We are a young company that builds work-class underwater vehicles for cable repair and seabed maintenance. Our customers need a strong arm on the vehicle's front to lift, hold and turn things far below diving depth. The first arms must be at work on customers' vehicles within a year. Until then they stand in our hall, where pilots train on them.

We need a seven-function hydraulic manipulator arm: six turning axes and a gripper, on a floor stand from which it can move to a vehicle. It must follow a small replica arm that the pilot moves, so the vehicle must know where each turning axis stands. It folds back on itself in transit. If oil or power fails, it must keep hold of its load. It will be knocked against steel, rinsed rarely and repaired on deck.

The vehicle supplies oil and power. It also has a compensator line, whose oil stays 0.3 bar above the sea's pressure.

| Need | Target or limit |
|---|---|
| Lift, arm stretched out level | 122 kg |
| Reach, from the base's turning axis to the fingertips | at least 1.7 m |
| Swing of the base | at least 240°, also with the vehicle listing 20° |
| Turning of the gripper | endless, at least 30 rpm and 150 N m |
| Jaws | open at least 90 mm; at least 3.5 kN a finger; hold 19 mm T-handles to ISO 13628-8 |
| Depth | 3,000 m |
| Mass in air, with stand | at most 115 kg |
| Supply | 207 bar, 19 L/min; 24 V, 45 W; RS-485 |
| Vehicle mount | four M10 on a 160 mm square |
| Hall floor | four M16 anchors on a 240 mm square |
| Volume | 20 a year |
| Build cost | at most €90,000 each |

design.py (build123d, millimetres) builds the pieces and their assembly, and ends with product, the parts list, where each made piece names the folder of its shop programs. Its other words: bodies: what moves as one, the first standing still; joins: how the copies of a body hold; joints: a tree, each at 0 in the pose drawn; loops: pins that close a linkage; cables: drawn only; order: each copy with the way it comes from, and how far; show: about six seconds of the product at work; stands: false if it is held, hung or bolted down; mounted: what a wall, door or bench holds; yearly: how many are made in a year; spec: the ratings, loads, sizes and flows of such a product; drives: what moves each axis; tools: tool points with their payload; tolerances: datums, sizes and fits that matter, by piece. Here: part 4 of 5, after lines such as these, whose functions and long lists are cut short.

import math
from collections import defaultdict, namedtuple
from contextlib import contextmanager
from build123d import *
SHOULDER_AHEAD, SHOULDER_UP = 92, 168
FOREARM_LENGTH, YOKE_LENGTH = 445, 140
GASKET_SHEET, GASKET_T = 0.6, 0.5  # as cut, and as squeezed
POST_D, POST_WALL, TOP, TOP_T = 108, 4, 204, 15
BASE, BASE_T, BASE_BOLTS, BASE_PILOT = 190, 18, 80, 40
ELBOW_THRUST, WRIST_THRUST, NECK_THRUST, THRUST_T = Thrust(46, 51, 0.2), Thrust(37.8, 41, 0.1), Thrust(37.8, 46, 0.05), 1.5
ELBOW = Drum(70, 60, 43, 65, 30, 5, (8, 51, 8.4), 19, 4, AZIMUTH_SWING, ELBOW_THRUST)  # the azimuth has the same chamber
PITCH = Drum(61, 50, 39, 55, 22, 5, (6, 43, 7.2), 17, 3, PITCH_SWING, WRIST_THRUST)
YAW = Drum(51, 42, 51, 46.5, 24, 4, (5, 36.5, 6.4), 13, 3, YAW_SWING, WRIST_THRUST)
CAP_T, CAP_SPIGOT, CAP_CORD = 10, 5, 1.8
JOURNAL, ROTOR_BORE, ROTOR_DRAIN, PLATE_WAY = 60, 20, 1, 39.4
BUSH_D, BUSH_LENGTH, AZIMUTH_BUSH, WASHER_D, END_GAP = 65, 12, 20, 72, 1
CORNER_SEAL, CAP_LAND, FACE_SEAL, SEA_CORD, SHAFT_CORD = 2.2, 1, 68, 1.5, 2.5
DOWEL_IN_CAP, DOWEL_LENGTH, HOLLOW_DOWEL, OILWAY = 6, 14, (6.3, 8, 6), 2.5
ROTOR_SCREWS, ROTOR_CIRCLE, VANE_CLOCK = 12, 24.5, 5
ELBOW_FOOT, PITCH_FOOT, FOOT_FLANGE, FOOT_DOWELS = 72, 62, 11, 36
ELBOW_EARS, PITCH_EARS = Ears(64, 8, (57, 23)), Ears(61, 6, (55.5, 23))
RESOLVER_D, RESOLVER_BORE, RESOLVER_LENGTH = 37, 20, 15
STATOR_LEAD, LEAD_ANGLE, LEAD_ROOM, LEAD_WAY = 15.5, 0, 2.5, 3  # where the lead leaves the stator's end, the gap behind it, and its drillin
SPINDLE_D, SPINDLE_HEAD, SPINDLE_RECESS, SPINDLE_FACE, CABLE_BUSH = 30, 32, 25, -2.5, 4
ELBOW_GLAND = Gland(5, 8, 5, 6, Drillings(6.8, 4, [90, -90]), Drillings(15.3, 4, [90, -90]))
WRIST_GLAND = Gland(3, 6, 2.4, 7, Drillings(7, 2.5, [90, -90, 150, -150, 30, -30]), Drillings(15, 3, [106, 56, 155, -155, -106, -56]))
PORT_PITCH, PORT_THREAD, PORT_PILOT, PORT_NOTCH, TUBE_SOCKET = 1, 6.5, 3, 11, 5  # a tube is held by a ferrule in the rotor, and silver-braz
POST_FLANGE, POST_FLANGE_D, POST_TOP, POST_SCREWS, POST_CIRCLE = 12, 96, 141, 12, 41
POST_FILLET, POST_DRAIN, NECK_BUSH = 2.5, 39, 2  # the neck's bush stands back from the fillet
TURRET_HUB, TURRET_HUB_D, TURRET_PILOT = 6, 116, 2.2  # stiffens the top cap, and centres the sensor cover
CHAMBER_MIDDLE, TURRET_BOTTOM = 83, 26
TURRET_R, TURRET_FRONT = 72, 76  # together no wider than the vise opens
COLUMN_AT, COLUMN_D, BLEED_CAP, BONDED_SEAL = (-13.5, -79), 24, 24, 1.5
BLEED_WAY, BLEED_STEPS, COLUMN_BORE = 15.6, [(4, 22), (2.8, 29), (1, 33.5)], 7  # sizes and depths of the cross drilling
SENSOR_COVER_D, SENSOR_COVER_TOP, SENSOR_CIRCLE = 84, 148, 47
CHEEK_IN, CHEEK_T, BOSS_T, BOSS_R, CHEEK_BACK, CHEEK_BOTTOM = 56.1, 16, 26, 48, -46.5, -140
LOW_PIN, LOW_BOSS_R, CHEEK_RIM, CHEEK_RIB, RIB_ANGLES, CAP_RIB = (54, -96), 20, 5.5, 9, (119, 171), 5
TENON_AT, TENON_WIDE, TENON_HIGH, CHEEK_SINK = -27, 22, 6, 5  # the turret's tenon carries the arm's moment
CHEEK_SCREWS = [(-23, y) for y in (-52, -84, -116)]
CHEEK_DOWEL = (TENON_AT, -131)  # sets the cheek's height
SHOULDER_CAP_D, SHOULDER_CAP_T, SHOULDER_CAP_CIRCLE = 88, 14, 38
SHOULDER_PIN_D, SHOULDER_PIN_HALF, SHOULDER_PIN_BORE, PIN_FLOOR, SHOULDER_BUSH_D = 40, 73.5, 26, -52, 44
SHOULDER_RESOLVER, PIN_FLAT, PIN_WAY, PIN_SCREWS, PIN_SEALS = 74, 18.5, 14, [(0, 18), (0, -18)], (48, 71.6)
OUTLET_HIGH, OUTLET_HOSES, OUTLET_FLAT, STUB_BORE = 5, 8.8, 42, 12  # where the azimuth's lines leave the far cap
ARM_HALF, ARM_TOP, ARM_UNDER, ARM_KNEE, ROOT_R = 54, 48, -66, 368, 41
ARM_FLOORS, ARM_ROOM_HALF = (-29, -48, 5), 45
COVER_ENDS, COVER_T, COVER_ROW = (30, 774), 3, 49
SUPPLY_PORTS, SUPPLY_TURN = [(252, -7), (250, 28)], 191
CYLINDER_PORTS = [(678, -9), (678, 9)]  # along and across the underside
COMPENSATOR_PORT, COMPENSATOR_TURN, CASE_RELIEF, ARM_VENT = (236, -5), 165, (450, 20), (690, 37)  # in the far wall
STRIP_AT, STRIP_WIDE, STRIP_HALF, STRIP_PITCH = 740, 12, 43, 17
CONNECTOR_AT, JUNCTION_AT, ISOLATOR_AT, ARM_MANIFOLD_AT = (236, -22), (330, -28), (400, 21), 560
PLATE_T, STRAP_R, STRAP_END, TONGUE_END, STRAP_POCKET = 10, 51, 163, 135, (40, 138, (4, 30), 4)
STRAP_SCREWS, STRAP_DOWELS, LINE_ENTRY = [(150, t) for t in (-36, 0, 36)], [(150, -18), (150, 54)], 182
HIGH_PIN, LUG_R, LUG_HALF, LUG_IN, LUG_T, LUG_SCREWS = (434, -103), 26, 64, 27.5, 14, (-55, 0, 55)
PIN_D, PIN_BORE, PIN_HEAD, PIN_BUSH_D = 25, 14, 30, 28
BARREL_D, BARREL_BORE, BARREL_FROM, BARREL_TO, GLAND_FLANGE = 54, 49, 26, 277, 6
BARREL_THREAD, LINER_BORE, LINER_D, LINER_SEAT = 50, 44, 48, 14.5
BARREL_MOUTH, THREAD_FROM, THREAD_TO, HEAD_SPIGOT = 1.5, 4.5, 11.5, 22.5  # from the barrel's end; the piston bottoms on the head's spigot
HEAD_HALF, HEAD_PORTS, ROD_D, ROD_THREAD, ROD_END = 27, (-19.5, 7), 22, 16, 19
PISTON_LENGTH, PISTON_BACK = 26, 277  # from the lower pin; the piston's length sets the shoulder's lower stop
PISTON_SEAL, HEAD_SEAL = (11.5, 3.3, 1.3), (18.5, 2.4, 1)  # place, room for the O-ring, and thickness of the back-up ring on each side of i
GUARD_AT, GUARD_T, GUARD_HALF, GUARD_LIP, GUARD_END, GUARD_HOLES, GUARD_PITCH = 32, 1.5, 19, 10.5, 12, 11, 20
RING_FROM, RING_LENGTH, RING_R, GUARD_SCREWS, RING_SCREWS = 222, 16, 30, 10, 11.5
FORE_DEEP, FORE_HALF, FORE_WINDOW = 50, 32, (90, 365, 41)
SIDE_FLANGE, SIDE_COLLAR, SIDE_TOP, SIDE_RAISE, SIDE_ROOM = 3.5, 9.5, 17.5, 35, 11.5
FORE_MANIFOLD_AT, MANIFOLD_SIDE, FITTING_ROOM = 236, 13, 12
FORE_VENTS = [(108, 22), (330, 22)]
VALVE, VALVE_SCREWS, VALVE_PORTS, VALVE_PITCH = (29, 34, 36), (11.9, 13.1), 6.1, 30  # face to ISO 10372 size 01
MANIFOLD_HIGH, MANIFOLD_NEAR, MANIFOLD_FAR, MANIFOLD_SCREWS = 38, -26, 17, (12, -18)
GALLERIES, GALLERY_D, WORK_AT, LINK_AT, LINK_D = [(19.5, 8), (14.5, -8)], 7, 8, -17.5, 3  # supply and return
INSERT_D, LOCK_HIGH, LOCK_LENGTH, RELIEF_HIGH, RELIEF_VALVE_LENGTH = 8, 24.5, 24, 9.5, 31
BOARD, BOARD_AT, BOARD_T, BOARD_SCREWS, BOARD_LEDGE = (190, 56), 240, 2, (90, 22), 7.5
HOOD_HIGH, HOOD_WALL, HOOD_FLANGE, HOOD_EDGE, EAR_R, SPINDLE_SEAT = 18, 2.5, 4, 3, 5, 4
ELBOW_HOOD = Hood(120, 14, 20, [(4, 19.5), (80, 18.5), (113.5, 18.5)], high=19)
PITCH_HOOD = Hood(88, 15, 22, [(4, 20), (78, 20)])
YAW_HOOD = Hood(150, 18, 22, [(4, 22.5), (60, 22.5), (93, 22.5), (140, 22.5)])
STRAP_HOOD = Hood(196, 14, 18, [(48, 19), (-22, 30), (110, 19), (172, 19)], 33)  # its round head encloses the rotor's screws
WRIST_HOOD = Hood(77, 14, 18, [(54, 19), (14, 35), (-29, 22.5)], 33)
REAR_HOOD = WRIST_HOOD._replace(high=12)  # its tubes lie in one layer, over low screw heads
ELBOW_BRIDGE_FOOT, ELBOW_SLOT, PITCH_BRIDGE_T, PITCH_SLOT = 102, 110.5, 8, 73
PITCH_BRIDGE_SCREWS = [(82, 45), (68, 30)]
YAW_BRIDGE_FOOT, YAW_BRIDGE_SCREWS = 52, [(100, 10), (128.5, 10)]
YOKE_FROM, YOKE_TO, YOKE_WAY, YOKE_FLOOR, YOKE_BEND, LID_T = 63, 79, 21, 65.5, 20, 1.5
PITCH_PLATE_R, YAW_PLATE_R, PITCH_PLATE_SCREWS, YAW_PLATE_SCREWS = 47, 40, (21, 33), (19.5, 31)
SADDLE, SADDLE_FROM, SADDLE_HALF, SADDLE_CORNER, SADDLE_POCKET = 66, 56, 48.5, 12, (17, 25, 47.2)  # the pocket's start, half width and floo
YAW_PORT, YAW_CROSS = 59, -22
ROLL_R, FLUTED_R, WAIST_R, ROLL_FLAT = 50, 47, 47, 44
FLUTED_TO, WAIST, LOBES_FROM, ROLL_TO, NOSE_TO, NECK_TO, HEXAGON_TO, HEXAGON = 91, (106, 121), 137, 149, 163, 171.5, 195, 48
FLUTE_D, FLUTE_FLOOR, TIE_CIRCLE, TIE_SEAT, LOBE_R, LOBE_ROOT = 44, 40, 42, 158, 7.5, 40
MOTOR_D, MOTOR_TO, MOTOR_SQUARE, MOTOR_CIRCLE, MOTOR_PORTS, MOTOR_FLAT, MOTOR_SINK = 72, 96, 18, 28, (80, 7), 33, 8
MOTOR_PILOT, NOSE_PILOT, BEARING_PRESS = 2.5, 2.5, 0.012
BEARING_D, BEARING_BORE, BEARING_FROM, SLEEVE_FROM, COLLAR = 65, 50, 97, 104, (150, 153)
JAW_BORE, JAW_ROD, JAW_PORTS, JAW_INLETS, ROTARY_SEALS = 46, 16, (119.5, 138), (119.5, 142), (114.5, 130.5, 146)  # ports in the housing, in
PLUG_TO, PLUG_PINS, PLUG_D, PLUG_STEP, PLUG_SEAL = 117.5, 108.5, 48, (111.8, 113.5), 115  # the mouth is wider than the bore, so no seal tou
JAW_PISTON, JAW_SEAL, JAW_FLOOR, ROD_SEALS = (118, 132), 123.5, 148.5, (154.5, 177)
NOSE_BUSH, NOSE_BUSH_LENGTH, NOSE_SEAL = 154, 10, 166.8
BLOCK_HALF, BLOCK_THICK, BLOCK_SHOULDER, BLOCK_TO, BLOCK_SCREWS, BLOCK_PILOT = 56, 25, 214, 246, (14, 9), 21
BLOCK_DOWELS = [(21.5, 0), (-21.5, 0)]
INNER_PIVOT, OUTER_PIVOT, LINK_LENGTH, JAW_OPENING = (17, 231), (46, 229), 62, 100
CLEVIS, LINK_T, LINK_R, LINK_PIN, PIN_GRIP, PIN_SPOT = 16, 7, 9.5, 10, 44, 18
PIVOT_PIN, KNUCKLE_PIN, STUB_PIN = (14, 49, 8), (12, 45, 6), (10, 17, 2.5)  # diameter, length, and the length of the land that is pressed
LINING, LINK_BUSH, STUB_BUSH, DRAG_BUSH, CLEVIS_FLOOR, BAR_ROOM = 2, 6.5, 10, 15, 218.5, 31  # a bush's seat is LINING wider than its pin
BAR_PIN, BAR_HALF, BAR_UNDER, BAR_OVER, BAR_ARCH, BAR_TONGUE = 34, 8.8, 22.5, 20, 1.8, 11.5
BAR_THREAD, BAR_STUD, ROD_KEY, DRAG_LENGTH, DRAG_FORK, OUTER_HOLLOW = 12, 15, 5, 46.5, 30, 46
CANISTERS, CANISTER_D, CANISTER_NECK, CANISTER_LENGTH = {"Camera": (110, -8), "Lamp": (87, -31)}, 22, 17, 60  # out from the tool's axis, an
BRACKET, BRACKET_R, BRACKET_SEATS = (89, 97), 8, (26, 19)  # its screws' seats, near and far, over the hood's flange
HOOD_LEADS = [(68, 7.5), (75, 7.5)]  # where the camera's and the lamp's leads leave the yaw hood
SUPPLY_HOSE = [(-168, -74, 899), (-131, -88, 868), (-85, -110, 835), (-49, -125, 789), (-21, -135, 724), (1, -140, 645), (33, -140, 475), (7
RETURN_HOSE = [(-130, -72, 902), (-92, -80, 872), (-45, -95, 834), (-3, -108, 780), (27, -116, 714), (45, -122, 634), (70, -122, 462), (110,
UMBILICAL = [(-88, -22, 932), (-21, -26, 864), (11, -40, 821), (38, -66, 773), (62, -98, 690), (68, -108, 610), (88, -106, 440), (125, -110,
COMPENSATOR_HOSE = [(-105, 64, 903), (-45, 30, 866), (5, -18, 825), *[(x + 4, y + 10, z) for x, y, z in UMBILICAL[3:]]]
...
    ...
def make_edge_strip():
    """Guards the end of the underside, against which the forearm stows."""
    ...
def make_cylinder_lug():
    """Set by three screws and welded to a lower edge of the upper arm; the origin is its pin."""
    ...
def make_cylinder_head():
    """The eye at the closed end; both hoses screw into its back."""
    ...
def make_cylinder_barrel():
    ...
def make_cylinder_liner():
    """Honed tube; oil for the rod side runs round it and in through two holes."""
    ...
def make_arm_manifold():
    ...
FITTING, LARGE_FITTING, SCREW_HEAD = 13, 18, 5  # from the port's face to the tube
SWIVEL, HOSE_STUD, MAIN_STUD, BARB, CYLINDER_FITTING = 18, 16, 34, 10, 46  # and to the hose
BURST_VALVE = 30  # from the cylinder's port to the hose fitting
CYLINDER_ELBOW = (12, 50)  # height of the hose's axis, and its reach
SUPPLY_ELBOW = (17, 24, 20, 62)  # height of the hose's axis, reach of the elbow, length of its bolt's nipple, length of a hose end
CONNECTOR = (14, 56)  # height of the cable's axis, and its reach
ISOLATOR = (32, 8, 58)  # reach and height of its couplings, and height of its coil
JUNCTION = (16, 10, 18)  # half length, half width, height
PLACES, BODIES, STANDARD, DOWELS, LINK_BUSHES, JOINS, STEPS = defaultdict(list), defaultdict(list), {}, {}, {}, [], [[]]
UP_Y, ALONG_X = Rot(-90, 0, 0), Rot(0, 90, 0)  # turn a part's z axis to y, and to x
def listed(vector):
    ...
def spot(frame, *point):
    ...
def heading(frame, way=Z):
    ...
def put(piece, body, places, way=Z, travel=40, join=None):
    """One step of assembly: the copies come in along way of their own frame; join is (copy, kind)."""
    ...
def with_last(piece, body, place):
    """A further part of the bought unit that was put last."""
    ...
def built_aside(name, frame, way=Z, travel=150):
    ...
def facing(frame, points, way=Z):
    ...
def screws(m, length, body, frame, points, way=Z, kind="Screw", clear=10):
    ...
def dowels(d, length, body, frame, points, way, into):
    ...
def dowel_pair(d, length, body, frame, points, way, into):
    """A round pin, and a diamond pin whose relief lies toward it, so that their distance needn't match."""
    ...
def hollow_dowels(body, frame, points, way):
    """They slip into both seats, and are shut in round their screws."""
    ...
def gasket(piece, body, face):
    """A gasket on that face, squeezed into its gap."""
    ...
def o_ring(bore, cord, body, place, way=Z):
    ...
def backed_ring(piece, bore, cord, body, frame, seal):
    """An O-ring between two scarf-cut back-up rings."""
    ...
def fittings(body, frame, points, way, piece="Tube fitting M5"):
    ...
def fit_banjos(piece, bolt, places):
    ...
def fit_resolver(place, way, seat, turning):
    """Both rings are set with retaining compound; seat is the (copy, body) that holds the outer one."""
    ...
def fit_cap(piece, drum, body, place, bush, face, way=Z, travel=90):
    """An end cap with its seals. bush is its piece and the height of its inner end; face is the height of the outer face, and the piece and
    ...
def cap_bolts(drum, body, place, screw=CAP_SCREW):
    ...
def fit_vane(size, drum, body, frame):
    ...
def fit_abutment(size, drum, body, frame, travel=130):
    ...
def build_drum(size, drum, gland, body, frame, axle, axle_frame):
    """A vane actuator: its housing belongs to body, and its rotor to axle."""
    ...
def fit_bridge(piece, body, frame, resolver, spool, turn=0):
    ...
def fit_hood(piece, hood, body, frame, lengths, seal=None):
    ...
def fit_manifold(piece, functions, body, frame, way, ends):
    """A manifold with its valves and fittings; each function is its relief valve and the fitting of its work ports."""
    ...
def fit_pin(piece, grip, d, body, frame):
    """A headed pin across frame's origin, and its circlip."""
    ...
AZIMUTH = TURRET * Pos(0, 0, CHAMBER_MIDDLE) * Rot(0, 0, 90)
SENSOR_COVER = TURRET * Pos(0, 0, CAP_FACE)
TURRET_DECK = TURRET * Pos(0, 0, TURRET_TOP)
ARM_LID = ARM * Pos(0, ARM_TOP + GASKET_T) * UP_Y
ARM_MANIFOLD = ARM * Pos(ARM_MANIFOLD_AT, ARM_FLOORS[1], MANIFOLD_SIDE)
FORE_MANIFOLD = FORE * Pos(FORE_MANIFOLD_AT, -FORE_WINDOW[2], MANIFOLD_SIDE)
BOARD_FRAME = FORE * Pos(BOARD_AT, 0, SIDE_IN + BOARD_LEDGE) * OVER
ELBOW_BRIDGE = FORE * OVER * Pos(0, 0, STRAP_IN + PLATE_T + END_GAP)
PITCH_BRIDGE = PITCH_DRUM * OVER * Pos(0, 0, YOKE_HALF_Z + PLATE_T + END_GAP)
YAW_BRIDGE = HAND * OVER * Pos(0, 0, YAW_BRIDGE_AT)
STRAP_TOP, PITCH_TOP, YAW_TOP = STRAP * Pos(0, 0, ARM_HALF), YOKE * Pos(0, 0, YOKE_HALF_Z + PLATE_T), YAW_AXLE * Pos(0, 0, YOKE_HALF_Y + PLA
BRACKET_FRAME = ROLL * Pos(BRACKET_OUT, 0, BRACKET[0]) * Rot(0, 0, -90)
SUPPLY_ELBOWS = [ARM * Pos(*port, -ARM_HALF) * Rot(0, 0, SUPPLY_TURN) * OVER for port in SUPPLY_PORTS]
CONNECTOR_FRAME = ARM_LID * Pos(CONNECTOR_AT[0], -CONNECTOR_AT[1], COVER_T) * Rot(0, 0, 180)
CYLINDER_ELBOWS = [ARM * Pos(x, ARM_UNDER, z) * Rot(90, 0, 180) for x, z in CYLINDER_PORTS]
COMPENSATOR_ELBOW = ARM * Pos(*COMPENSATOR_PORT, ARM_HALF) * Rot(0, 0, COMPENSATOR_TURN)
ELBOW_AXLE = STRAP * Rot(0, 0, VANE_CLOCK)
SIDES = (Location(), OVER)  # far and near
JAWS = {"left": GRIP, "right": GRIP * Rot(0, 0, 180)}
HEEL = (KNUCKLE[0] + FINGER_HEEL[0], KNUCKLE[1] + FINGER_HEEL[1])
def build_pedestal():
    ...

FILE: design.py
def build_azimuth():
    post, seat, foot = BASE_FRAME * Rot(0, 0, -90), ELBOW.half - CAP_T, CAP_T + TURRET_NECK
    neck, top = AZIMUTH * OVER * Pos(0, 0, seat), AZIMUTH * Pos(0, 0, seat)
    with built_aside("azimuth", TURRET):
        put("Azimuth post", "base", post)
        inner = fit_resolver(post * Pos(0, 0, POST_TOP - 1 - RESOLVER_LENGTH), Z, ("Azimuth post-1", "base"), "turret")
        fit_cap("Turret neck", ELBOW, "turret", neck, ("Azimuth bush", foot - NECK_BUSH - AZIMUTH_BUSH), (foot, "Neck thrust ring", NECK_THRUST), -Z, 150)
        fit_vane("Elbow", ELBOW, "base", post * Pos(0, 0, CHAMBER_MIDDLE))
        fit_abutment("Elbow", ELBOW, "turret", AZIMUTH)
        put("Turret", "turret", TURRET * Pos(0, 0, CHAMBER_MIDDLE), travel=130)
        cap_bolts(ELBOW, "turret", neck)
        fit_cap("Turret cap", ELBOW, "turret", top, ("Azimuth bush", BUSH_FLOOR), None)
        cap_bolts(ELBOW, "turret", top)
        put("Thrust washer", "turret", SENSOR_COVER * Pos(0, 0, TURRET_PILOT))
        put("Circlip 60", "base", post * Pos(0, 0, CAP_FACE + TURRET_PILOT + END_GAP + 0.05))
        gasket("Sensor gasket", "turret", SENSOR_COVER)
        put("Sensor cover", "turret", SENSOR_COVER, join=(inner, "glue"))
        fittings("turret", TURRET, at_z(SENSOR_COVER_TOP, [(0, 0)]), Z, "Tube tail")
        screws(4, 10, "turret", SENSOR_COVER, at_z(4, SENSOR_SPOTS))
        for piece in ("Bonded seal", "Bleed cap"):
            put(piece, "turret", TURRET_DECK * Pos(*COLUMN_AT))
        fittings("turret", TURRET, at_z(TURRET_BOTTOM, [COLUMN_AT]), -Z, "Drain plug")
        put("Expander plug", "turret", facing(TURRET_DECK, [Vector(COLUMN_AT[0], COLUMN_AT[1] - COLUMN_D / 2, -BLEED_WAY)], -Y), travel=10, join=("Turret-1", "crimp"))
        fittings("turret", TURRET, at_y(TURRET_R + 1, [(x, CHAMBER_MIDDLE) for x in (ELBOW.port, -ELBOW.port)]), Y)
        dowels(8, DOWEL_LENGTH, "base", BASE_FRAME, at_z(DOWEL_LENGTH / 2, POST_DOWELS), -Z, "Azimuth post-1")
        o_ring(BASE_PILOT - 2.5, SEA_CORD, "base", BASE_FRAME * Pos(0, 0, -2.2), -Z)
        put("Base plate", "base", BASE_FRAME, -Z)
        screws(8, 20, "base", BASE_FRAME, at_z(9 - BASE_T, POST_SPOTS), -Z)
    screws(10, 45, "base", BASE_FRAME, at_z(0, four(BASE_BOLTS, BASE_BOLTS)))
    for piece, below in (("Washer M10", 0), ("Nut M10", 2)):
        put(piece, "base", facing(BASE_FRAME, at_z(-BASE_T - TOP_T - below, four(BASE_BOLTS, BASE_BOLTS)), -Z))


def build_upper_arm():
    floor = ARM * Pos(0, ARM_FLOORS[1])
    with built_aside("upper arm", ARM, X, 120):
        put("Upper arm", "upper arm", ARM)
        for turn in (0, 180):
            lug = ARM * Pos(*HIGH_PIN) * Rot(0, turn, 0)
            put("Cylinder lug", "upper arm", lug, join=("Upper arm-1", "weld"))
            screws(3, 8, "upper arm", lug, at_z(ARM_HALF + 3, LUG_SPOTS), kind="Button screw")
        strip = ARM * Pos(STRIP_AT, ARM_UNDER) * Rot(90, 0, 0)
        put("Edge strip", "upper arm", strip)
        screws(4, 10, "upper arm", strip, at_z(COVER_T, STRIP_SPOTS), kind="Button screw")
        o_ring(SHOULDER_PIN_D - 0.5, CAP_CORD, "upper arm", ARM * Pos(0, 0, 1.2 - ARM_HALF), -Z)
        screws(16, 16, "upper arm", ARM, at_x(3 - ROOT_R, [(0, 0)]), -X, "Set screw")
        fit_manifold("Arm manifold", [("Relief valve", "Hose fitting M5"), ("Shoulder relief valve", "Tube fitting M5")], "upper arm", ARM_MANIFOLD, Y, ("Main fitting", "Tube fitting M8"))
        screws(5, 20, "upper arm", ARM_MANIFOLD, at_y(ARM_UNDER + 5 - ARM_FLOORS[1], manifold_screws(2)), -Y)
        put("Isolating valve", "upper arm", floor * Pos(ISOLATOR_AT[0], 0, ISOLATOR_AT[1]) * UP_Y, travel=110)
        screws(4, 25, "upper arm", floor * Pos(ISOLATOR_AT[0], 0, ISOLATOR_AT[1]), at_y(18, ISOLATOR_SPOTS), Y)
        put("Junction block", "upper arm", floor * Pos(JUNCTION_AT[0], 0, JUNCTION_AT[1]) * UP_Y, travel=110)
        screws(4, 10, "upper arm", floor * Pos(JUNCTION_AT[0], 0, JUNCTION_AT[1]), at_y(4, JUNCTION_SPOTS), Y)
        fittings("upper arm", floor, at_y(0, CYLINDER_PORTS), Y)
        fit_banjos("Cylinder elbow", "Banjo bolt M8", CYLINDER_ELBOWS)
        fit_banjos("Compensator elbow", "Banjo bolt M8", [COMPENSATOR_ELBOW])
        fittings("upper arm", ARM, at_z(ARM_HALF, [CASE_RELIEF]), Z, "Case relief valve")
        fittings("upper arm", ARM, at_z(ARM_HALF, [ARM_VENT]), Z, "Vent plug")
        fit_banjos("Supply elbow", "Banjo bolt M16", SUPPLY_ELBOWS)
        for piece, elbow in zip(("Supply hose end", "Return hose end"), SUPPLY_ELBOWS):
            put(piece, "upper arm", elbow * Pos(SUPPLY_ELBOW[1], 0, SUPPLY_ELBOW[0]) * ALONG_X)
        gasket("Arm gasket", "upper arm", ARM_LID * Pos(0, 0, -GASKET_T))
        with built_aside("arm cover", ARM_LID, Z, 40):
            put("Arm cover", "upper arm", ARM_LID)
            put("Connector", "upper arm", CONNECTOR_FRAME)
            put("Connector nut", "upper arm", CONNECTOR_FRAME * Pos(0, 0, -COVER_T) * OVER)
        screws(4, 10, "upper arm", ARM_LID, at_z(COVER_T, COVER_SPOTS), kind="Button screw")


def build_shoulder():
    for piece, side, turn in zip(("Far cheek", "Near cheek"), (1, -1), SIDES):
        frame = SHOULDER * Pos(0, 0, side * CHEEK_IN)
        dowels(8, DOWEL_LENGTH, "turret", frame, at_z(side * (TENON_HIGH + 5 - DOWEL_LENGTH), [CHEEK_DOWEL]), Z * side, "Turret-1")
        with built_aside(piece, frame, Z * side, 60):
            cheek = put(piece, "turret", frame)
            put("Shoulder bush", "turret", frame * turn, -Z, join=(cheek, "press"))
        put("Low screw M8x20", "turret", facing(frame, at_z(side * (CHEEK_T - CHEEK_SINK), CHEEK_SCREWS), Z * side))
    build_upper_arm()
    with built_aside("shoulder pin", ARM, Z, 200):
        put("Shoulder pin", "upper arm", ARM)
        o_ring(SHOULDER_PIN_D - 3, CAP_CORD, "upper arm", ARM * Pos(0, 0, PIN_SEALS[0]))
    screws(10, 25, "upper arm", ARM, at_y(PIN_FLAT + 25, PIN_SCREWS), Y, "Set screw")
    for piece, turn in zip(("Far shoulder cap", "Near shoulder cap"), SIDES):
        frame = SHOULDER * turn * Pos(0, 0, CHEEK_IN + BOSS_T)
        o_ring(SHOULDER_PIN_D - 0.5, SHAFT_CORD, "turret", SHOULDER * turn * Pos(0, 0, PIN_SEALS[1]))
        with built_aside(piece, frame, Z, 50):
            cap = put(piece, "turret", frame)
            o_ring(SHOULDER_BUSH_D - 2.5, SEA_CORD, "turret", frame * Pos(0, 0, (SHOULDER_RESOLVER - CHEEK_IN - BOSS_T) / 2), -Z)
            if turn is OVER:
                inner = fit_resolver(SHOULDER * OVER * Pos(0, 0, SHOULDER_RESOLVER), -Z, (cap, "turret"), "upper arm")
                JOINS.append([inner, "Shoulder pin-1", "glue"])
            else:
                fittings("turret", SHOULDER, at_z(SHOULDER_RESOLVER, OUTLET_SPOTS), -Z, "Swivel fitting")
                fittings("turret", frame, at_x(-OUTLET_FLAT, [(y, OUTLET_HIGH) for _, y in OUTLET_SPOTS]), -X)
                fittings("turret", frame, at_x(-OUTLET_FLAT, [(0, OUTLET_HIGH)]), -X, "Tube tail")
        screws(4, 16, "turret", frame, at_z(SHOULDER_CAP_T - 6, SHOULDER_CAP_SPOTS))


def build_cylinder():
    barrel, gland, rod = CYLINDER * Pos(BARREL_FROM, 0) * ALONG_X, CYLINDER * Pos(BARREL_TO, 0) * Rot(0, -90, 0), ROD_EYE * Rot(0, -90, 0)
    guard = ROD_EYE * Pos(0, GUARD_AT) * UP_Y
    with built_aside("cylinder", CYLINDER, Y, 200):
        head = put("Cylinder head", "barrel", CYLINDER)
        for turn in SIDES:
            put("Pin bush", "barrel", CYLINDER * turn * Pos(0, 0, HEAD_HALF - 25.5), join=(head, "press"))
        fittings("barrel", CYLINDER, at_x(-BARREL_D / 2, both([HEAD_PORTS])), -X, "Hose-burst valve")
        fittings("barrel", CYLINDER, at_x(-BARREL_D / 2 - BURST_VALVE, both([HEAD_PORTS])), -X, "Cylinder fitting")
        o_ring(BARREL_THREAD - 3, 2, "barrel", barrel * Pos(0, 0, (BARREL_MOUTH + THREAD_FROM) / 2))
        backed_ring("Head back-up ring", LINER_BORE - 3, CAP_CORD, "barrel", barrel, HEAD_SEAL)
        put("Cylinder liner", "barrel", barrel * Pos(0, 0, LINER_SEAT))
        put("Cylinder barrel", "barrel", barrel, travel=260)
        with built_aside("piston rod", rod, -Z, 220):
            put("Cylinder rod", "rod", rod)
            put("Cylinder piston", "rod", rod * Pos(0, 0, PISTON_BACK))
            backed_ring("Piston back-up ring", LINER_BORE - 4, SHAFT_CORD, "rod", rod * Pos(0, 0, PISTON_BACK), PISTON_SEAL)
        with built_aside("gland", gland, -Z, 240):
            put("Cylinder gland", "barrel", gland)
            o_ring(BARREL_THREAD - 3, 2, "barrel", gland * Pos(0, 0, (BARREL_MOUTH + THREAD_FROM) / 2))
            for height, way in ((8, Z), (-1.5, -Z)):
                o_ring(ROD_D - 1, SHAFT_CORD, "barrel", gland * Pos(0, 0, height), way)
        put("Guard ring", "rod", ROD_EYE * Pos(GUARD_RING_X, 0) * ALONG_X, travel=260)
        with built_aside("rod eye", ROD_EYE, X, 40):
            eye = put("Rod eye", "rod", ROD_EYE)
            tube = put("Eye tube", "rod", ROD_EYE, -Z, 100, (eye, "press"))
            for turn in SIDES:
                put("Pin bush", "rod", ROD_EYE * turn * Pos(0, 0, TUBE_HALF - 25.5), join=(tube, "press"))
        put("Rod guard", "rod", guard)
        screws(4, 8, "rod", guard, at_z(GUARD_T, GUARD_EYE_SPOTS), kind="Button screw")
        screws(3, 8, "rod", guard, at_z(GUARD_T, both([(GUARD_RING_X, RING_SCREWS)])), kind="Button screw")
    fit_pin("Upper pin", HIGH_GRIP, PIN_D, "upper arm", ARM * Pos(*HIGH_PIN))
    fit_pin("Lower pin", LOW_GRIP, PIN_D, "turret", SHOULDER * Pos(*LOW_PIN))


def build_forearm():
    resolvers = []
    with built_aside("forearm", STRAP, -X, 150):
        put("Forearm", "forearm", FORE)
        for size, drum, gland, frame, foot, ears, axle, axle_frame in (("Elbow", ELBOW, ELBOW_GLAND, FORE, ELBOW_FOOT, ELBOW_EARS, "upper arm", ELBOW_AXLE),
                                                                       ("Pitch", PITCH, WRIST_GLAND, PITCH_DRUM, PITCH_FOOT, PITCH_EARS, "yoke", YOKE)):
            with built_aside(f"{size} drum", frame, -X, 40):
                resolvers.append(build_drum(size, drum, gland, "forearm", frame, axle, axle_frame))
                dowel_pair(6, DOWEL_LENGTH, "forearm", frame, at_x(foot - DOWEL_LENGTH / 2 - 0.5, [(y, 0) for y in (FOOT_DOWELS, -FOOT_DOWELS)]), X, f"{size} housing-1")
                fittings("forearm", frame, at_x(foot, [(y, 0) for y in (drum.port, -drum.port)]), X)
            screws(ears.m, 20, "forearm", frame, at_x(foot + 10, four(*ears.screws)), X)
        fit_manifold("Forearm manifold", [("Relief valve", "Tube fitting M5")] * 5, "forearm", FORE_MANIFOLD, Z, ("Tube fitting M8", "Gallery plug"))
        screws(5, 12, "forearm", FORE_MANIFOLD, at_y(FORE_WINDOW[2] + 5 - FORE_DEEP, manifold_screws(5)), -Y)
        fittings("forearm", FORE, at_y(-FORE_DEEP, FORE_VENTS), -Y, "Vent plug")
        for piece, turn in zip(("Far side cover", "Near side cover"), SIDES):
            frame = FORE * turn * Pos(0, 0, SIDE_IN)
            gasket("Side gasket", "forearm", frame * Pos(0, 0, -GASKET_T))
            with built_aside(piece, frame, Z, 40):
                put(piece, "forearm", frame)
                if turn is not OVER:
                    put("Controller board", "forearm", BOARD_FRAME)
                    screws(3, 6, "forearm", BOARD_FRAME, at_z(BOARD_T, four(*BOARD_SCREWS)), kind="Button screw")
            screws(4, 12, "forearm", frame, at_z(SIDE_FLANGE, SIDE_SPOTS + ([] if turn is OVER else COLLAR_SPOTS)))
    return resolvers


def rotor_screws(body, frame, spots, way, sunk_heads, low_heads=False):
    """Their heads are sunk where a bridge sweeps over them, and low where tubes pass close over them."""
    seats = [Vector(place) + way * (PLATE_T - 6 * sunk_heads) for place in spots]
    if low_heads:
        put("Low screw M6x20", body, facing(frame, seats, way), travel=30)
    else:
        screws(6, 14 if sunk_heads else 20, body, frame, seats, way)


def build_elbow(resolver):
    for piece, side in (("Far strap", 1), ("Near strap", -1)):
        frame = STRAP * Pos(0, 0, side * STRAP_IN)
        dowel_pair(8, 16, "upper arm", frame, at_z(-side * 10, STRAP_DOWELS), Z * side, "Upper arm-1")
        hollow_dowels("upper arm", frame, at_z(0, STRAP_SLEEVES), Z * side)
        put(piece, "upper arm", frame, Z * side)
        screws(8, 20, "upper arm", frame, at_z(side * (PLATE_T - 2), STRAP_SCREWS), Z * side)
        rotor_screws("upper arm", frame, STRAP_SPOTS, Z * side, side < 0)
    fit_bridge("Elbow bridge", "forearm", ELBOW_BRIDGE, resolver, "Elbow spindle")
    put("Slot liner", "forearm", ELBOW_BRIDGE * Pos(0, 0, SPINDLE_SEAT), join=("Elbow bridge-1", "glue"))
    fit_hood("Elbow hood", ELBOW_HOOD, "forearm", ELBOW_BRIDGE * Pos(0, 0, SPINDLE_SEAT), (8, 8, 20))
    fit_hood("Strap hood", STRAP_HOOD, "upper arm", STRAP_TOP, (10, 10, 10, 10))


def fit_plates(pieces, frame, half, row, spots):
    yoke = both([(row, y) for y in spots])
    for piece, side, turn in zip(pieces, (1, -1), SIDES):
        face = frame * turn * Pos(0, 0, half)
        hollow_dowels("yoke", face, at_z(0, yoke), Z)
        hollow_dowels("yoke", face, at_z(0, ROTOR_DOWELS), Z)
        put(piece, "yoke", face)
        screws(6, 14, "yoke", face, at_z(PLATE_T - 6, yoke))
        rotor_screws("yoke", face, ROTOR_SPOTS, Z, side < 0, side > 0)


def build_pitch(resolver):
    with built_aside("yoke", YOKE, X, 40):
        put("Yoke", "yoke", YOKE)
        face = YOKE * Pos(YOKE_TO, 0) * ALONG_X * Rot(0, 0, 90)
        gasket("Yoke gasket", "yoke", face)
        put("Yoke lid", "yoke", face * Pos(0, 0, GASKET_T))
        screws(3, 6, "yoke", YOKE, at_x(YOKE_TO + GASKET_T + LID_T, LID_SPOTS), X, "Button screw")
    fit_plates(("Far pitch plate", "Near pitch plate"), YOKE, YOKE_HALF_Z, YOKE_MIDDLE, PITCH_PLATE_SCREWS)
    fit_bridge("Pitch bridge", "forearm", PITCH_BRIDGE, resolver, "Spindle")
    screws(4, 35, "forearm", PITCH_BRIDGE, at_z(PITCH_BRIDGE_T, both(PITCH_BRIDGE_SCREWS)))
    fit_hood("Pitch hood", PITCH_HOOD, "forearm", PITCH_BRIDGE * Pos(0, 0, PITCH_BRIDGE_T), (12, 12))
    fit_hood("Wrist hood", WRIST_HOOD, "yoke", PITCH_TOP, (10, 10, 10))


def build_roll_sleeve():
    with built_aside("roll sleeve", GRIP, Z, 70):
        put("Roll sleeve", "gripper", GRIP)
        with built_aside("jaw piston", GRIP, -Z, 140):
            put("Jaw piston", "t-bar", GRIP)
            o_ring(JAW_BORE - 4, SHAFT_CORD, "t-bar", GRIP * Pos(0, 0, JAW_SEAL), -Z)
            for height in ROD_SEALS:
                o_ring(JAW_ROD - 3, CAP_CORD, "t-bar", GRIP * Pos(0, 0, height))
        with built_aside("drive plug", GRIP, -Z, 40):
            plug = put("Drive plug", "gripper", GRIP, join=("Roll bearing inner ring-1", "press"))
            o_ring(JAW_BORE - 3, CAP_CORD, "gripper", GRIP * Pos(0, 0, PLUG_SEAL))
        for out in map(Vector, ring(1, 6)):
            put("Pull dowel", "gripper", facing(GRIP, [out * (PLUG_D / 2 - 8.5) + Z * PLUG_PINS], out), join=(plug, "press"))


def build_roll_unit():
    inner = fit_resolver(ROLL * Pos(0, 0, SADDLE - MOTOR_PILOT - RESOLVER_LENGTH - 0.5), Z, ("Yaw housing-1", "hand"), "gripper")
    dowels(6, DOWEL_LENGTH, "hand", ROLL, at_z(SADDLE - DOWEL_LENGTH / 2, MOTOR_DOWELS), Z, "Yaw housing-1")
    put("Roll motor", "hand", ROLL)
    with_last("Roll motor shaft", "gripper", GRIP)
    JOINS.append([inner, "Roll motor shaft-1", "glue"])
    screws(5, 30, "hand", ROLL, at_z(MOTOR_TO - MOTOR_SINK, MOTOR_SPOTS))
    with built_aside("roll housing", ROLL, Z, 60):
        housing = put("Roll housing", "hand", ROLL)
        for height in ROTARY_SEALS:
            o_ring(JOURNAL - 1, SHAFT_CORD, "hand", ROLL * Pos(0, 0, height))
        put("Thrust washer", "hand", ROLL * Pos(0, 0, ROLL_TO))
        build_roll_sleeve()
        # The sleeve stands on the press's table, and a flat ram bears on both rings at once.
        put("Roll bearing outer ring", "hand", ROLL * Pos(0, 0, BEARING_FROM), -Z, 50, (housing, "press"))
        with_last("Roll bearing balls", "hand", ROLL * Pos(0, 0, BEARING_FROM))
        with_last("Roll bearing inner ring", "gripper", ROLL * Pos(0, 0, BEARING_FROM))
    fittings("hand", ROLL, at_x(ROLL_FLAT, [(0, z) for z in JAW_PORTS]) + at_x(MOTOR_FLAT, [(side * MOTOR_PORTS[1], MOTOR_PORTS[0]) for side in (1, -1)]), X)
    put("Thrust washer", "hand", ROLL * Pos(0, 0, NOSE_BUSH) * OVER, -Z, 90)
    with built_aside("roll nose", ROLL, Z, 90):
        nose = put("Roll nose", "hand", ROLL)
        o_ring(JOURNAL - 1, SHAFT_CORD, "hand", ROLL * Pos(0, 0, NOSE_SEAL))
        put("Nose bush", "hand", ROLL * Pos(0, 0, NOSE_BUSH + 0.2), -Z, join=(nose, "press"))
    screws(6, 100, "hand", ROLL, at_z(TIE_SEAT, TIE_SPOTS))


def link(frame, start, end, offset=0):
    """A frame at the pivot start of the gripper, with x toward end and z along the pins."""
    return frame * Location(Plane((start[0], offset, start[1]), x_dir=(end[0] - start[0], 0, end[1] - start[1]), z_dir=Y))


def fit_bushes(pin, length, body, places, into):
    """Wrapped bushes, each with its middle on a place."""
    name = f"Link bush {pin}x{length:g}"
    LINK_BUSHES[name] = pin, length
    put(name, body, [place * Pos(0, 0, -length / 2) for place in places], travel=length + 10, join=(into, "press"))


def build_jaw(side, frame, block):
    inner, outer = f"{side} inner links", f"{side} outer link"
    for face, offset in (("far", CLEVIS - LINK_T), ("near", 0.1 - CLEVIS)):
        place = link(frame, INNER_PIVOT, KNUCKLE, offset)
        with built_aside(f"{side} {face} inner link", place, X, 40):
            eyes = put("Inner link", inner, place)
            for x, pin in ((0, PIVOT_PIN[0]), (LINK_LENGTH, KNUCKLE_PIN[0])):
                fit_bushes(pin, LINK_BUSH, inner, [place * Pos(x, 0, (LINK_T - 0.1) / 2)], eyes)
    put("Pivot pin", "gripper", facing(frame, at_y(-PIVOT_PIN[1] / 2, [INNER_PIVOT]), Y), travel=PIVOT_PIN[1] + 10, join=(block, "press"))
    place = link(frame, OUTER_PIVOT, HEEL)
    with built_aside(f"{outer} with bushes", place, X, 40):
        eyes = put("Outer link", outer, place)
        for turn in SIDES:
            fit_bushes(LINK_PIN, LINK_BUSH, outer, [place * turn * Pos(x, 0, CLEVIS - LINK_T / 2) for x in (0, LINK_LENGTH)], eyes)
    fit_pin("Link pin", PIN_GRIP, LINK_PIN, "gripper", place)
    finger = put("Finger", f"{side} finger", frame * Pos(KNUCKLE[0], 0, KNUCKLE[1]))
    put("Knuckle pin", f"{side} finger", facing(frame, at_y(-KNUCKLE_PIN[1] / 2, [KNUCKLE]), Y), travel=KNUCKLE_PIN[1] + 10, join=(finger, "press"))
    fit_pin("Link pin", PIN_GRIP, LINK_PIN, f"{side} finger", link(frame, HEEL, OUTER_PIVOT))


def build_gripper():
    with built_aside("gripper block", GRIP, Z, 40):
        block = put("Gripper block", "gripper", GRIP)
        dowel_pair(6, DOWEL_LENGTH, "gripper", GRIP, at_z(HEXAGON_TO + DOWEL_LENGTH / 2, BLOCK_DOWELS), -Z, block)
    screws(8, 16, "gripper", GRIP, at_z(HEXAGON_TO + 5, four(*BLOCK_SCREWS)))
    with built_aside("T-bar", GRIP, Z, 60):
        bar = put("T-bar", "t-bar", GRIP * Pos(0, 0, BAR_AT))
        for side, frame in JAWS.items():
            place = link(frame, (BAR_PIN, BAR_AT), KNUCKLE)
            fit_bushes(STUB_PIN[0], STUB_BUSH, "t-bar", [place], bar)
            fork = put("Drag link", f"{side} drag link", place, X)
            put("Stub pin", f"{side} drag link", place * Pos(0, 0, -STUB_PIN[1] / 2), join=(fork, "press"))
            fit_bushes(KNUCKLE_PIN[0], DRAG_BUSH, f"{side} drag link", [place * Pos(DRAG_LENGTH, 0)], fork)
    for side, frame in JAWS.items():
        build_jaw(side, frame, block)


def build_hand():
    with built_aside("hand", HAND, X, 60):
        resolver = build_drum("Yaw", YAW, WRIST_GLAND, "hand", HAND, "yoke", YAW_AXLE)
        ports = (YAW.port, -YAW.port)
        put("Expander plug", "hand", facing(HAND, at_x(SADDLE, [(y, YAW_CROSS) for y in ports]), X), travel=10, join=("Yaw housing-1", "crimp"))
        fittings("hand", HAND, at_z(CAP_T - YAW.half, [(YAW_PORT, y) for y in ports]), -Z)
        build_roll_unit()
        build_gripper()
    fit_plates(("Rear yaw plate", "Front yaw plate"), YAW_AXLE, YOKE_HALF_Y, YOKE_LENGTH - YOKE_MIDDLE, YAW_PLATE_SCREWS)
    fit_bridge("Yaw bridge", "hand", YAW_BRIDGE, resolver, "Spindle", 180)
    screws(4, 20, "hand", YAW_BRIDGE, at_z(SPINDLE_SEAT - 9, both(YAW_BRIDGE_SCREWS)))
    fit_hood("Yaw hood", YAW_HOOD, "hand", YAW_BRIDGE * Pos(0, 0, SPINDLE_SEAT), (8, 10, 0, 10))
    put("Cable bush", "hand", facing(YAW_BRIDGE * Pos(0, 0, SPINDLE_SEAT), at_y(YAW_HOOD.half, HOOD_LEADS), Y), travel=10, join=("Yaw hood-1", "press"))
    fit_hood("Rear yaw hood", REAR_HOOD, "yoke", YAW_TOP, (10, 10, 10), "Wrist hood gasket")
    put("Camera bracket", "hand", BRACKET_FRAME, Y)
    for side, seat, length in zip((1, -1), BRACKET_SEATS, (35, 30)):
        screws(4, length, "hand", BRACKET_FRAME, at_y(seat, [(side * YAW_HOOD.ears[2][1], BRACKET_T / 2)]), Y)
    for piece, place in CANISTERS.items():
        put(piece, "hand", ROLL * Pos(*place, BRACKET[1]))


build_pedestal()
build_azimuth()
build_shoulder()
build_cylinder()
elbow_resolver, pitch_resolver = build_forearm()
build_elbow(elbow_resolver)
build_pitch(pitch_resolver)
build_hand()


# ---------------------------------------------------------------- hoses, tubes and cables
CABLES = []
HOOD_NECK, WRIST_BEND, TUBE_BEND = 36, 15.5, 9  # where the lines have gathered, from a rotor's axis; their mean radius in the wrist; the least for a 3 mm tube
YOKE_LANES, YOKE_ROW = {56: 7.9, 106: 4.75, 155: 1.6}, 1.3  # the tubes' lanes, by their ports' angles; tubes and leads cross the yoke in two layers
BOARD_FACE, SOCKET_ROW = SIDE_IN + BOARD_LEDGE - BOARD_T, 23.5

SOCKETS = {"harness": (149.5, 0), **{name: (FORE_MANIFOLD_AT + x, SOCKET_ROW) for name, x in zip(("elbow", "yaw", "roll", "jaw", "pitch"), stations(5))},
           **{name: (FORE_MANIFOLD_AT + x + VALVE_PITCH / 2, SOCKET_ROW)
              for name, x in zip(("yaw resolver", "roll resolver", "pitch resolver", "lamp", "camera"), stations(5))}}  # on the controller board, in the forearm's frame


def run(body, frame, corners, radius):
    """Points along straight runs that are joined by bends of that radius; a slight bend is wider."""
    corners = [Vector(corner) for corner in corners]
    ways = [(b - a).normalized() for a, b in zip(corners, corners[1:])]
    points = [(corners[0], ways[0])]
    for corner, before, after in zip(corners[1:], ways, ways[1:]):
        half = math.radians(before.get_angle(after)) / 2
        reach = max(radius * math.tan(half), 1.2)
        middle = (after - before).normalized() * reach * math.tan(half / 2)
        points += [(corner - before * reach, before), (corner + middle, (before + after).normalized()), (corner + after * reach, after)]
    points.append((corners[-1], ways[-1]))
    kept = [(point, way) for (point, way), (onward, _) in zip(points, points[1:]) if (onward - point).length > 1] + points[-1:]
    return [[body, spot(frame, *point), heading(frame, way)] for point, way in kept]


def hanging(body, points, first=None):
    """A free hose through points of the world."""
    points = [Vector(point) for point in points]
    ways = [(b - a).normalized() for a, b in zip(points[:1] + points, points[1:] + points[-1:])]
    return [[body[k] if isinstance(body, list) else body, listed(point), first if first and not k else listed(way)] for k, (point, way) in enumerate(zip(points, ways))]


def cable(d, *stretches, finish="black rubber"):
    CABLES.append({"d": d, "finish": finish, "through": [point for stretch in stretches for point in stretch]})


def tube(d, *stretches):
    """Annealed 316 tube with a wall of 0.5, bent to its run; both its ends are on one body."""
    cable(d, *stretches, finish="stainless steel")


def work_port(count, station, side, fitting=FITTING):
    """Where a line leaves a manifold, from the manifold's middle."""
    return Vector(stations(count)[station] + side * WORK_AT, LOCK_HIGH, MANIFOLD_SIDE + MANIFOLD_NEAR - fitting)


def to_socket(name, *corners):
    """A lead's last run in the forearm, up to its socket."""
    x, y = SOCKETS[name]
    return [*corners, (x, y, corners[-1][2]), (x, y, BOARD_FACE)]


def to_elbow(offset, start, end, bend):
    """From the upper arm through the strap hood, to a place on the elbow rotor."""
    level, entry, crown, (s, t, z) = 20 - offset, on_strap(LINE_ENTRY, offset), ARM_HALF + 11, Vector(end).rotate(Axis.Z, VANE_CLOCK)
    neck = [(*on_strap(HOOD_NECK, offset), crown)] if offset else []
    return run("upper arm", ARM, [*start, (690, entry[1], level), (*entry, level), (*entry, crown), *neck, (*on_strap(s, t), crown), (*on_strap(s, t), z)], bend)


def from_elbow(offset, start, end, bend):
    """From a place on the elbow spindle, through the elbow hood into the forearm."""
    bridge, (x, y, z) = -STRAP_IN - PLATE_T - END_GAP, start
    return run("forearm", FORE, [(x, -y, bridge - z), (x, -y, bridge - 17.1), (ELBOW_SLOT, -offset, bridge - 17.1), *end], bend)


def to_pitch(across, row, start, end, bend):
    """From the forearm through the pitch hood, to a place on the spindle; row > 0 is the outer layer in this hood."""
    slot, low, crown = FOREARM_LENGTH - PITCH_SLOT - 4, -SIDE_IN - 4.5 - row, PITCH_BRIDGE_T + 9.5 + row
    return (run("forearm", FORE, [*start(low), (345, across, low)], bend)
            + run("forearm", FORE, [(348, across, low), (slot - row, across, low), (slot - row, across, -55)], WRIST_BEND - row)[:-1]
            + run("forearm", PITCH_BRIDGE, [(PITCH_SLOT + 4 + row, across, 1.9), (PITCH_SLOT + 4 + row, across, crown), (*end[:2], crown), end], WRIST_BEND + row)[1:])


def over_yoke(across, row, start, end):
    """From a place on the pitch rotor's end, through the wrist hood, the yoke and the rear yaw hood, to one on the yaw rotor's."""
    def hooded(place, slot, crown):
        x, y, z = place
        past_lead = [(STATOR_LEAD, across + math.copysign(2, across), crown)] if x < 0 and row < 0 else []
        neck = [(HOOD_NECK, across, crown)] if y != across else []
        return [(x, y, z - PLATE_T), (x, y, crown), *past_lead, *neck, (slot, across, crown), (slot, across, -15)]

    return (run("yoke", PITCH_TOP, hooded(start, YOKE_MIDDLE - row, 10.5 - row), 12 - row)
            + run("yoke", YOKE, at_x(YOKE_MIDDLE - row, [(across, 30), (across, -across), (-30, -across)]), YOKE_BEND + across)
            + run("yoke", YAW_TOP, hooded(end, YOKE_LENGTH - YOKE_MIDDLE + row, 7 + row)[::-1], 10.5 + row))


def wrist_lead(name, across, along, end):
    """From its socket on the board, through the middle of the pitch gland, to a place on the yaw rotor."""
    (x, y), row, lane = SOCKETS[name], along - 1.8, across * (1 if along > 0 else 3)
    start = lambda low: [(x, y, BOARD_FACE), (x, y, low + 12), (326, across, low + 12), (341, across, low)]
    return to_pitch(across, row, start, (-along, across, -10), 6.2) + over_yoke(lane, YOKE_ROW, (along, across, -10), end)


def lay_outside():
    for d, elbow, way in ((18, SUPPLY_ELBOWS[0], SUPPLY_HOSE), (21, SUPPLY_ELBOWS[1], RETURN_HOSE)):
        tip = spot(elbow, SUPPLY_ELBOW[1] + SUPPLY_ELBOW[3], 0, SUPPLY_ELBOW[0])
        cable(d, hanging(["upper arm"] * 2 + ["turret"] * 3 + ["base"] * (len(way) - 4), [tip, *way], heading(elbow, X)))
    umbilical = hanging(["upper arm"] * 4 + ["turret"] * 2 + ["base"] * (len(UMBILICAL) - 5), [spot(CONNECTOR_FRAME, CONNECTOR[1], 0, CONNECTOR[0]), *UMBILICAL], heading(CONNECTOR_FRAME, X))
    cable(9, umbilical)
    cable(19, umbilical[1:3])  # its moulded in-line connector
    tip = spot(COMPENSATOR_ELBOW, CYLINDER_ELBOW[1], 0, CYLINDER_ELBOW[0])
    cable(9, hanging(["upper arm"] * 4 + ["turret"] * 2 + ["base"] * (len(COMPENSATOR_HOSE) - 5), [tip, *COMPENSATOR_HOSE], heading(COMPENSATOR_ELBOW, X)))
    for elbow, (_, z) in zip(CYLINDER_ELBOWS, CYLINDER_PORTS):
        fitting = spot(CYLINDER, -BARREL_D / 2 - BURST_VALVE - CYLINDER_FITTING, HEAD_PORTS[0], math.copysign(HEAD_PORTS[1], z))
        cable(9, [["upper arm", spot(elbow, CYLINDER_ELBOW[1], 0, CYLINDER_ELBOW[0]), heading(elbow, X)], ["barrel", fitting, heading(CYLINDER, X)]])


def lay_upper_arm():
    floor, nipple, middle = ARM_FLOORS[1], SUPPLY_ELBOW[2] - ARM_HALF, Vector(ARM_MANIFOLD_AT, ARM_FLOORS[1])
    supply, back = ((floor + high, MANIFOLD_SIDE + z) for high, z in GALLERIES)
    (px, py), (tx, ty), (ix, iz), inlets = *SUPPLY_PORTS, ISOLATOR_AT, ARM_MANIFOLD_AT - manifold_half(2) - MAIN_STUD
    box, top, out, flat = JUNCTION_AT, floor + JUNCTION[2], CHEEK_IN + BOSS_T + OUTLET_HIGH, OUTLET_FLAT - SHOULDER_AHEAD
    # Oil: supply through the isolating valve, and return; DN6 hose up to the arm manifold, and 5 mm tube on each side of the elbow's gland
    coupling = (floor + ISOLATOR[1], iz)
    cable(9, run("upper arm", ARM, [(px, py, nipple), (px, py, iz), (310, py, iz), (350, *coupling), (ix - ISOLATOR[0], *coupling)], 27))
    cable(9, run("upper arm", ARM, [(ix + ISOLATOR[0], *coupling), (446, *coupling), (475, *supply), (inlets, *supply)], 27))
    cable(9, run("upper arm", ARM, [(tx, ty, nipple), (tx, ty, back[1]), (415, ty, back[1]), (475, *back), (inlets, *back)], 27))
    for offset, (y, z), outlet, port in zip((6.2, -6.2), (back, supply), gland_ports(ELBOW_GLAND.rotor), gland_ports(ELBOW_GLAND.spindle)):
        inlet = (FORE_MANIFOLD_AT - manifold_half(5) - LARGE_FITTING, y - floor - FORE_WINDOW[2], z)
        tube(5, to_elbow(offset, [(ARM_MANIFOLD_AT + manifold_half(2) + LARGE_FITTING, y, z), (628, y, z)], (*outlet, STRAP_IN + SCREW_HEAD), 15))
        tube(5, from_elbow(offset, (*port, SPINDLE_FACE - TUBE_SOCKET), [(ELBOW_SLOT, -offset, z - 17), (ELBOW_SLOT, *inlet[1:]), inlet], 15))
    # Oil: in tubes to the shoulder cylinder's ports; in hoses through the shoulder pin to the swivels, and in tubes from the far cap to the turret
    for side, (x, z) in zip((1, -1), CYLINDER_PORTS):
        port = middle + work_port(2, 1, side)
        depth, high = port.Z - 12.5 + 2.5 * side, port.Y + 3 - 3 * side
        tube(3, run("upper arm", ARM, [port, (port.X, port.Y, depth), (x, high, depth), (x, high, z), (x, floor + FITTING, z)], TUBE_BEND))
    for side in (1, -1):
        port, y, high = middle + work_port(2, 0, side, HOSE_STUD), 2.1 * side, SHOULDER_UP + side * OUTLET_HOSES
        cable(4, run("upper arm", ARM, [port, port + Z * -13, (480, 8 + y, -40), (300, 8 + y, -13), (90, y, -1.5), (-3, y, -1.5), (-3, y, 14)], 12.5),
              run("turret", SHOULDER, [(0, side * OUTLET_HOSES, SHOULDER_RESOLVER - SWIVEL - z) for z in (3, 0)], 12.5))
        tube(3, run("turret", TURRET, [(flat + FITTING, out, high), (flat + 28, out, high), (-side * ELBOW.port, 112, 140),
                                       (-side * ELBOW.port, 112, CHAMBER_MIDDLE), (-side * ELBOW.port, TURRET_R + 1 + FITTING, CHAMBER_MIDDLE)], 12.5))
    # Wires, from the junction block
    inlet = (CONNECTOR_AT[0], ARM_TOP + GASKET_T + COVER_T - 12, CONNECTOR_AT[1])
    cable(5, run("upper arm", ARM, [inlet, (inlet[0], 12, inlet[2]), (280, 4, -36), (box[0] - 11, 4, box[1]), (box[0] - 11, top, box[1])], 16))
    cable(5, to_elbow(0, [(box[0] + 11, top, box[1]), (box[0] + 11, 24, box[1]), (600, 24, box[1])], (0, 0, 35), 16),
          from_elbow(0, (0, 0, -20), [(ELBOW_SLOT, 0, 0), (SOCKETS["harness"][0], 0, 0), (*SOCKETS["harness"], BOARD_FACE)], 16))
    valves = [(ARM_MANIFOLD_AT + x, floor + MANIFOLD_HIGH + VALVE[2], MANIFOLD_SIDE) for x in stations(2)]
    for step, (x, y, z) in zip((-5, 0, 5), [(ix, floor + ISOLATOR[2], iz), *valves]):
        cable(2, run("upper arm", ARM, [(box[0] + 4, top, box[1] - step), (box[0] + 4, 38 + step / 2, box[1] - step), (x, 38 + step / 2, z), (x, y, z)], 7))
    leave = lambda step: [(box[0] - 3, top, box[1] + step), (box[0] - 3, -18, box[1] + step), (270, -18, step - 16), (90, step / 2 - 3, 3)]
    # Each resolver's lead ends on its stator. The azimuth's passes through an oil-filled tube, and hangs in a loop in the post.
    entry, crown, (s, t) = on_strap(LINE_ENTRY - 6.5, 0), ARM_HALF + 7.3, polar(STATOR_LEAD, LEAD_ANGLE + VANE_CLOCK)
    cable(2, run("upper arm", ARM, [(box[0] + 11, top, box[1] - 7), (box[0] + 11, 17, box[1] - 7), (600, 17, box[1] - 7), (690, entry[1], 7), (*entry, 7), (*entry, crown),
                                    (*on_strap(HOOD_NECK, 2), crown), (*on_strap(s, t), crown), (*on_strap(s, t), RESOLVER_LENGTH + 1 - STRAP_IN)], 7))
    behind = -SHOULDER_RESOLVER - RESOLVER_LENGTH - 1.1
    cable(2, run("upper arm", ARM, [*leave(4), (0, 0, 3), (0, 0, -10)], 7), run("turret", SHOULDER, [(0, 0, -SHOULDER_RESOLVER), (0, 0, behind), (STATOR_LEAD, 0, behind)], 6.3))
    conduit = run("turret", TURRET, [(flat + BARB, out, SHOULDER_UP), (flat + 28, out, SHOULDER_UP), (0, 0, SENSOR_COVER_TOP + BARB + 19), (0, 0, SENSOR_COVER_TOP + BARB)], 15.5)
    under = POST_TOP - RESOLVER_LENGTH - 2.1
    cable(5, conduit)
    cable(2, run("upper arm", ARM, [*leave(8), (3, 1, 3), (3, 1, 30)], 7),
          run("turret", TURRET, [(-3 - SHOULDER_AHEAD, 60, SHOULDER_UP), (-3 - SHOULDER_AHEAD, out, SHOULDER_UP), (flat, out, SHOULDER_UP)], 6.3), conduit,
          run("turret", TURRET, [(0, 0, SENSOR_COVER_TOP), (0, 0, under - 5)], 6.3),
          run("base", TURRET, [(-6.5, 0, 50), (-6.5, 0, 30), (6.5, 0, 30), (6.5, 0, under), (STATOR_LEAD, 0, under)], 6.3))


def lay_forearm():
    middle, out = Vector(FORE_MANIFOLD_AT, -FORE_WINDOW[2]), -SIDE_IN - 2.7

    def leaving(station, side, depth=out):
        port = middle + work_port(5, station, side)
        return [port, Vector(port.X, port.Y, depth)]

    # Oil: to the elbow and pitch drums
    elbow, pitch = ELBOW_FOOT + FITTING, FORE_TO - FITTING
    for side in (1, -1):
        y = side * ELBOW.port
        tube(3, run("forearm", FORE, [*leaving(0, side), (152, y, out), (138, y, -28), (elbow + 12, y, -28), (elbow + 12, y, 0), (elbow, y, 0)], TUBE_BEND))
    tube(3, run("forearm", FORE, [*leaving(4, 1), (326, -PITCH.port, out), (346, -PITCH.port, 0), (pitch, -PITCH.port, 0)], TUBE_BEND))
    tube(3, run("forearm", FORE, [*leaving(4, -1), (308, -9, out), (326, -9, -16), (344, PITCH.port, 0), (pitch, PITCH.port, 0)], TUBE_BEND))
    # Oil: to the yaw drum, the roll motor and the jaw, in the order of the glands' grooves. The second line dips under the third and fourth.
    saddle, flat, motor = (face - YAW_BRIDGE_AT + FITTING for face in (YAW.half - CAP_T, ROLL_FLAT, MOTOR_FLAT))
    lines = [(1, -1, 6.15, 1.8, 0, (YAW_PORT, YAW.port, saddle)), (1, 1, -6.15, 1.8, 3.3, (YAW_PORT, -YAW.port, saddle)),
             (2, -1, 2.05, 1.8, 0, (MOTOR_PORTS[0], MOTOR_PORTS[1], motor)), (2, 1, -2.05, 1.8, 0, (MOTOR_PORTS[0], -MOTOR_PORTS[1], motor)),
             (3, -1, 4.3, -1.8, 0, (JAW_PORTS[0], 0, flat)), (3, 1, -4.3, -1.8, 0, (JAW_PORTS[1], 0, flat))]
    for (station, side, across, row, dip, (x, y, z)), (u, v), angle in zip(lines, gland_ports(WRIST_GLAND.spindle), WRIST_GLAND.rotor.angles):
        joins, high, floor = leaving(station, side)[0].X + 22, 15.4 - row, SPINDLE_FACE - TUBE_SOCKET
        start = lambda low: [*leaving(station, side, low - dip), (joins, across, low - dip), *([(280, across, low - dip), (300, across, low)] if dip else [])]
        outlet = (*polar(WRIST_GLAND.rotor.circle, angle), SCREW_HEAD)
        tube(3, to_pitch(across, row, start, (u, v, floor), TUBE_BEND))
        tube(3, over_yoke(math.copysign(YOKE_LANES[abs(angle)], angle), -YOKE_ROW, outlet, outlet))
        tube(3, run("hand", YAW_BRIDGE, [(-u, v, floor), (-u, v, high), *([(x - 22, across, high)] if row < 0 else []), (x, y, high), (x, y, z)], TUBE_BEND))
    # Wires, from the controller board
    for name in ("elbow", "yaw", "roll", "jaw", "pitch"):
        x, y = SOCKETS[name]
        cable(2, run("forearm", FORE, [(x, y + 2.5, MANIFOLD_SIDE + 9), (x, y + 2.5, BOARD_FACE - 13), (x, y, BOARD_FACE - 6), (x, y, BOARD_FACE)], 6.3))
    # The pitch resolver's lead turns back behind the gland, and the yaw resolver's ends in its rotor.
    slot, y, stator = PITCH_SLOT + 9, 10.2, RESOLVER_LENGTH + 1
    cable(2, run("yoke", YOKE, [(*LEAD_SPOT, stator - YOKE_HALF_Z), (*LEAD_SPOT, YOKE_HALF_Z + 8), (2.4, 0, YOKE_HALF_Z + 8), (2.4, 0, 30)], 6.3),
          run("forearm", PITCH_BRIDGE, [(1.2, 2.1, -10), (1.2, 2.1, 9), (7, y, 9), (slot, y, 9), (slot, y, 0)], 6.3),
          run("forearm", FORE, to_socket("pitch resolver", (FOREARM_LENGTH - slot, y, -46), (FOREARM_LENGTH - slot, y, -36), (330, 30, -14)), 6.3))
    cable(2, wrist_lead("yaw resolver", -1.1, 1.1, (*LEAD_SPOT, stator - 2 * YOKE_HALF_Y)))

    def to_canister(piece, across, x, z):
        """Under the tubes to its bush in the hood, and round to the canister's stud."""
        out, side = CANISTERS[piece]
        level, plug = SPINDLE_SEAT + z, (-side, out - YAW_BRIDGE_AT)
        return [(40, across, 7.8), (x, across, 7.8), (x, 12, level), (x, 31, level), *([(x, 31, plug[1] - 12)] if plug[0] < 30 else []), (x, *plug), (BRACKET[1] - 9, *plug)]

    for name, across, along, end in (("roll resolver", 1.1, 1.1, [(YAW_PORT, 0, 5.5), (YAW_PORT, 0, RESOLVER_D / 2 - YAW_BRIDGE_AT)]),
                                     ("camera", 1.1, -1.1, to_canister("Camera", 3, *HOOD_LEADS[0])), ("lamp", -1.1, -1.1, to_canister("Lamp", -3, *HOOD_LEADS[1]))):
        cable(2, wrist_lead(name, across, along, (-along, across, -10)), run("hand", YAW_BRIDGE, [(along, across, -10), (along, across, end[0][2]), *end], 6.2))


lay_outside()
lay_upper_arm()
lay_forearm()


def copies(name, piece):
    return [place * piece for place in PLACES[name]]


if __name__ == "__main__":
    assembly = Compound(children=[
        *copies("Pedestal foot", make_pedestal_foot()),  # Pedestal foot
        *copies("Pedestal post", make_pedestal_post()),  # Pedestal post
        *copies("Pedestal top", make_pedestal_top()),  # Pedestal top
        *copies("Azimuth post", make_azimuth_post()),  # Azimuth post
        *copies("Turret neck", make_turret_neck()),  # Turret neck
        *copies("Neck thrust ring", make_neck_thrust_ring()),  # Neck thrust ring
        *copies("Elbow thrust ring", make_elbow_thrust_ring()),  # Elbow thrust ring
        *copies("Wrist thrust ring", make_wrist_thrust_ring()),  # Wrist thrust ring
        *copies("Elbow vane", make_elbow_vane()),  # Elbow vane
        *copies("Elbow vane seal", make_elbow_vane_seal()),  # Elbow vane seal
        *copies("Elbow abutment", make_elbow_abutment()),  # Elbow abutment
        *copies("Elbow abutment seal", make_elbow_abutment_seal()),  # Elbow abutment seal
        *copies("Turret", make_turret()),  # Turret
        *copies("Turret cap", make_turret_cap()),  # Turret cap
        *copies("Sensor gasket", make_sensor_gasket()),  # Sensor gasket
        *copies("Sensor cover", make_sensor_cover()),  # Sensor cover
        *copies("Bleed cap", make_bleed_cap()),  # Bleed cap
        *copies("Base plate", make_base_plate()),  # Base plate
        *copies("Far cheek", make_far_cheek()),  # Far cheek
        *copies("Near cheek", make_near_cheek()),  # Near cheek
        *copies("Upper arm", make_upper_arm()),  # Upper arm
        *copies("Cylinder lug", make_cylinder_lug()),  # Cylinder lug
        *copies("Edge strip", make_edge_strip()),  # Edge strip
        *copies("Arm manifold", make_arm_manifold()),  # Arm manifold
        *copies("Arm gasket", make_arm_gasket()),  # Arm gasket
        *copies("Arm cover", make_arm_cover()),  # Arm cover
        *copies("Shoulder pin", make_shoulder_pin()),  # Shoulder pin
        *copies("Far shoulder cap", make_far_shoulder_cap()),  # Far shoulder cap
        *copies("Near shoulder cap", make_near_shoulder_cap()),  # Near shoulder cap
        *copies("Cylinder head", make_cylinder_head()),  # Cylinder head
        *copies("Cylinder liner", make_cylinder_liner()),  # Cylinder liner
        *copies("Cylinder barrel", make_cylinder_barrel()),  # Cylinder barrel
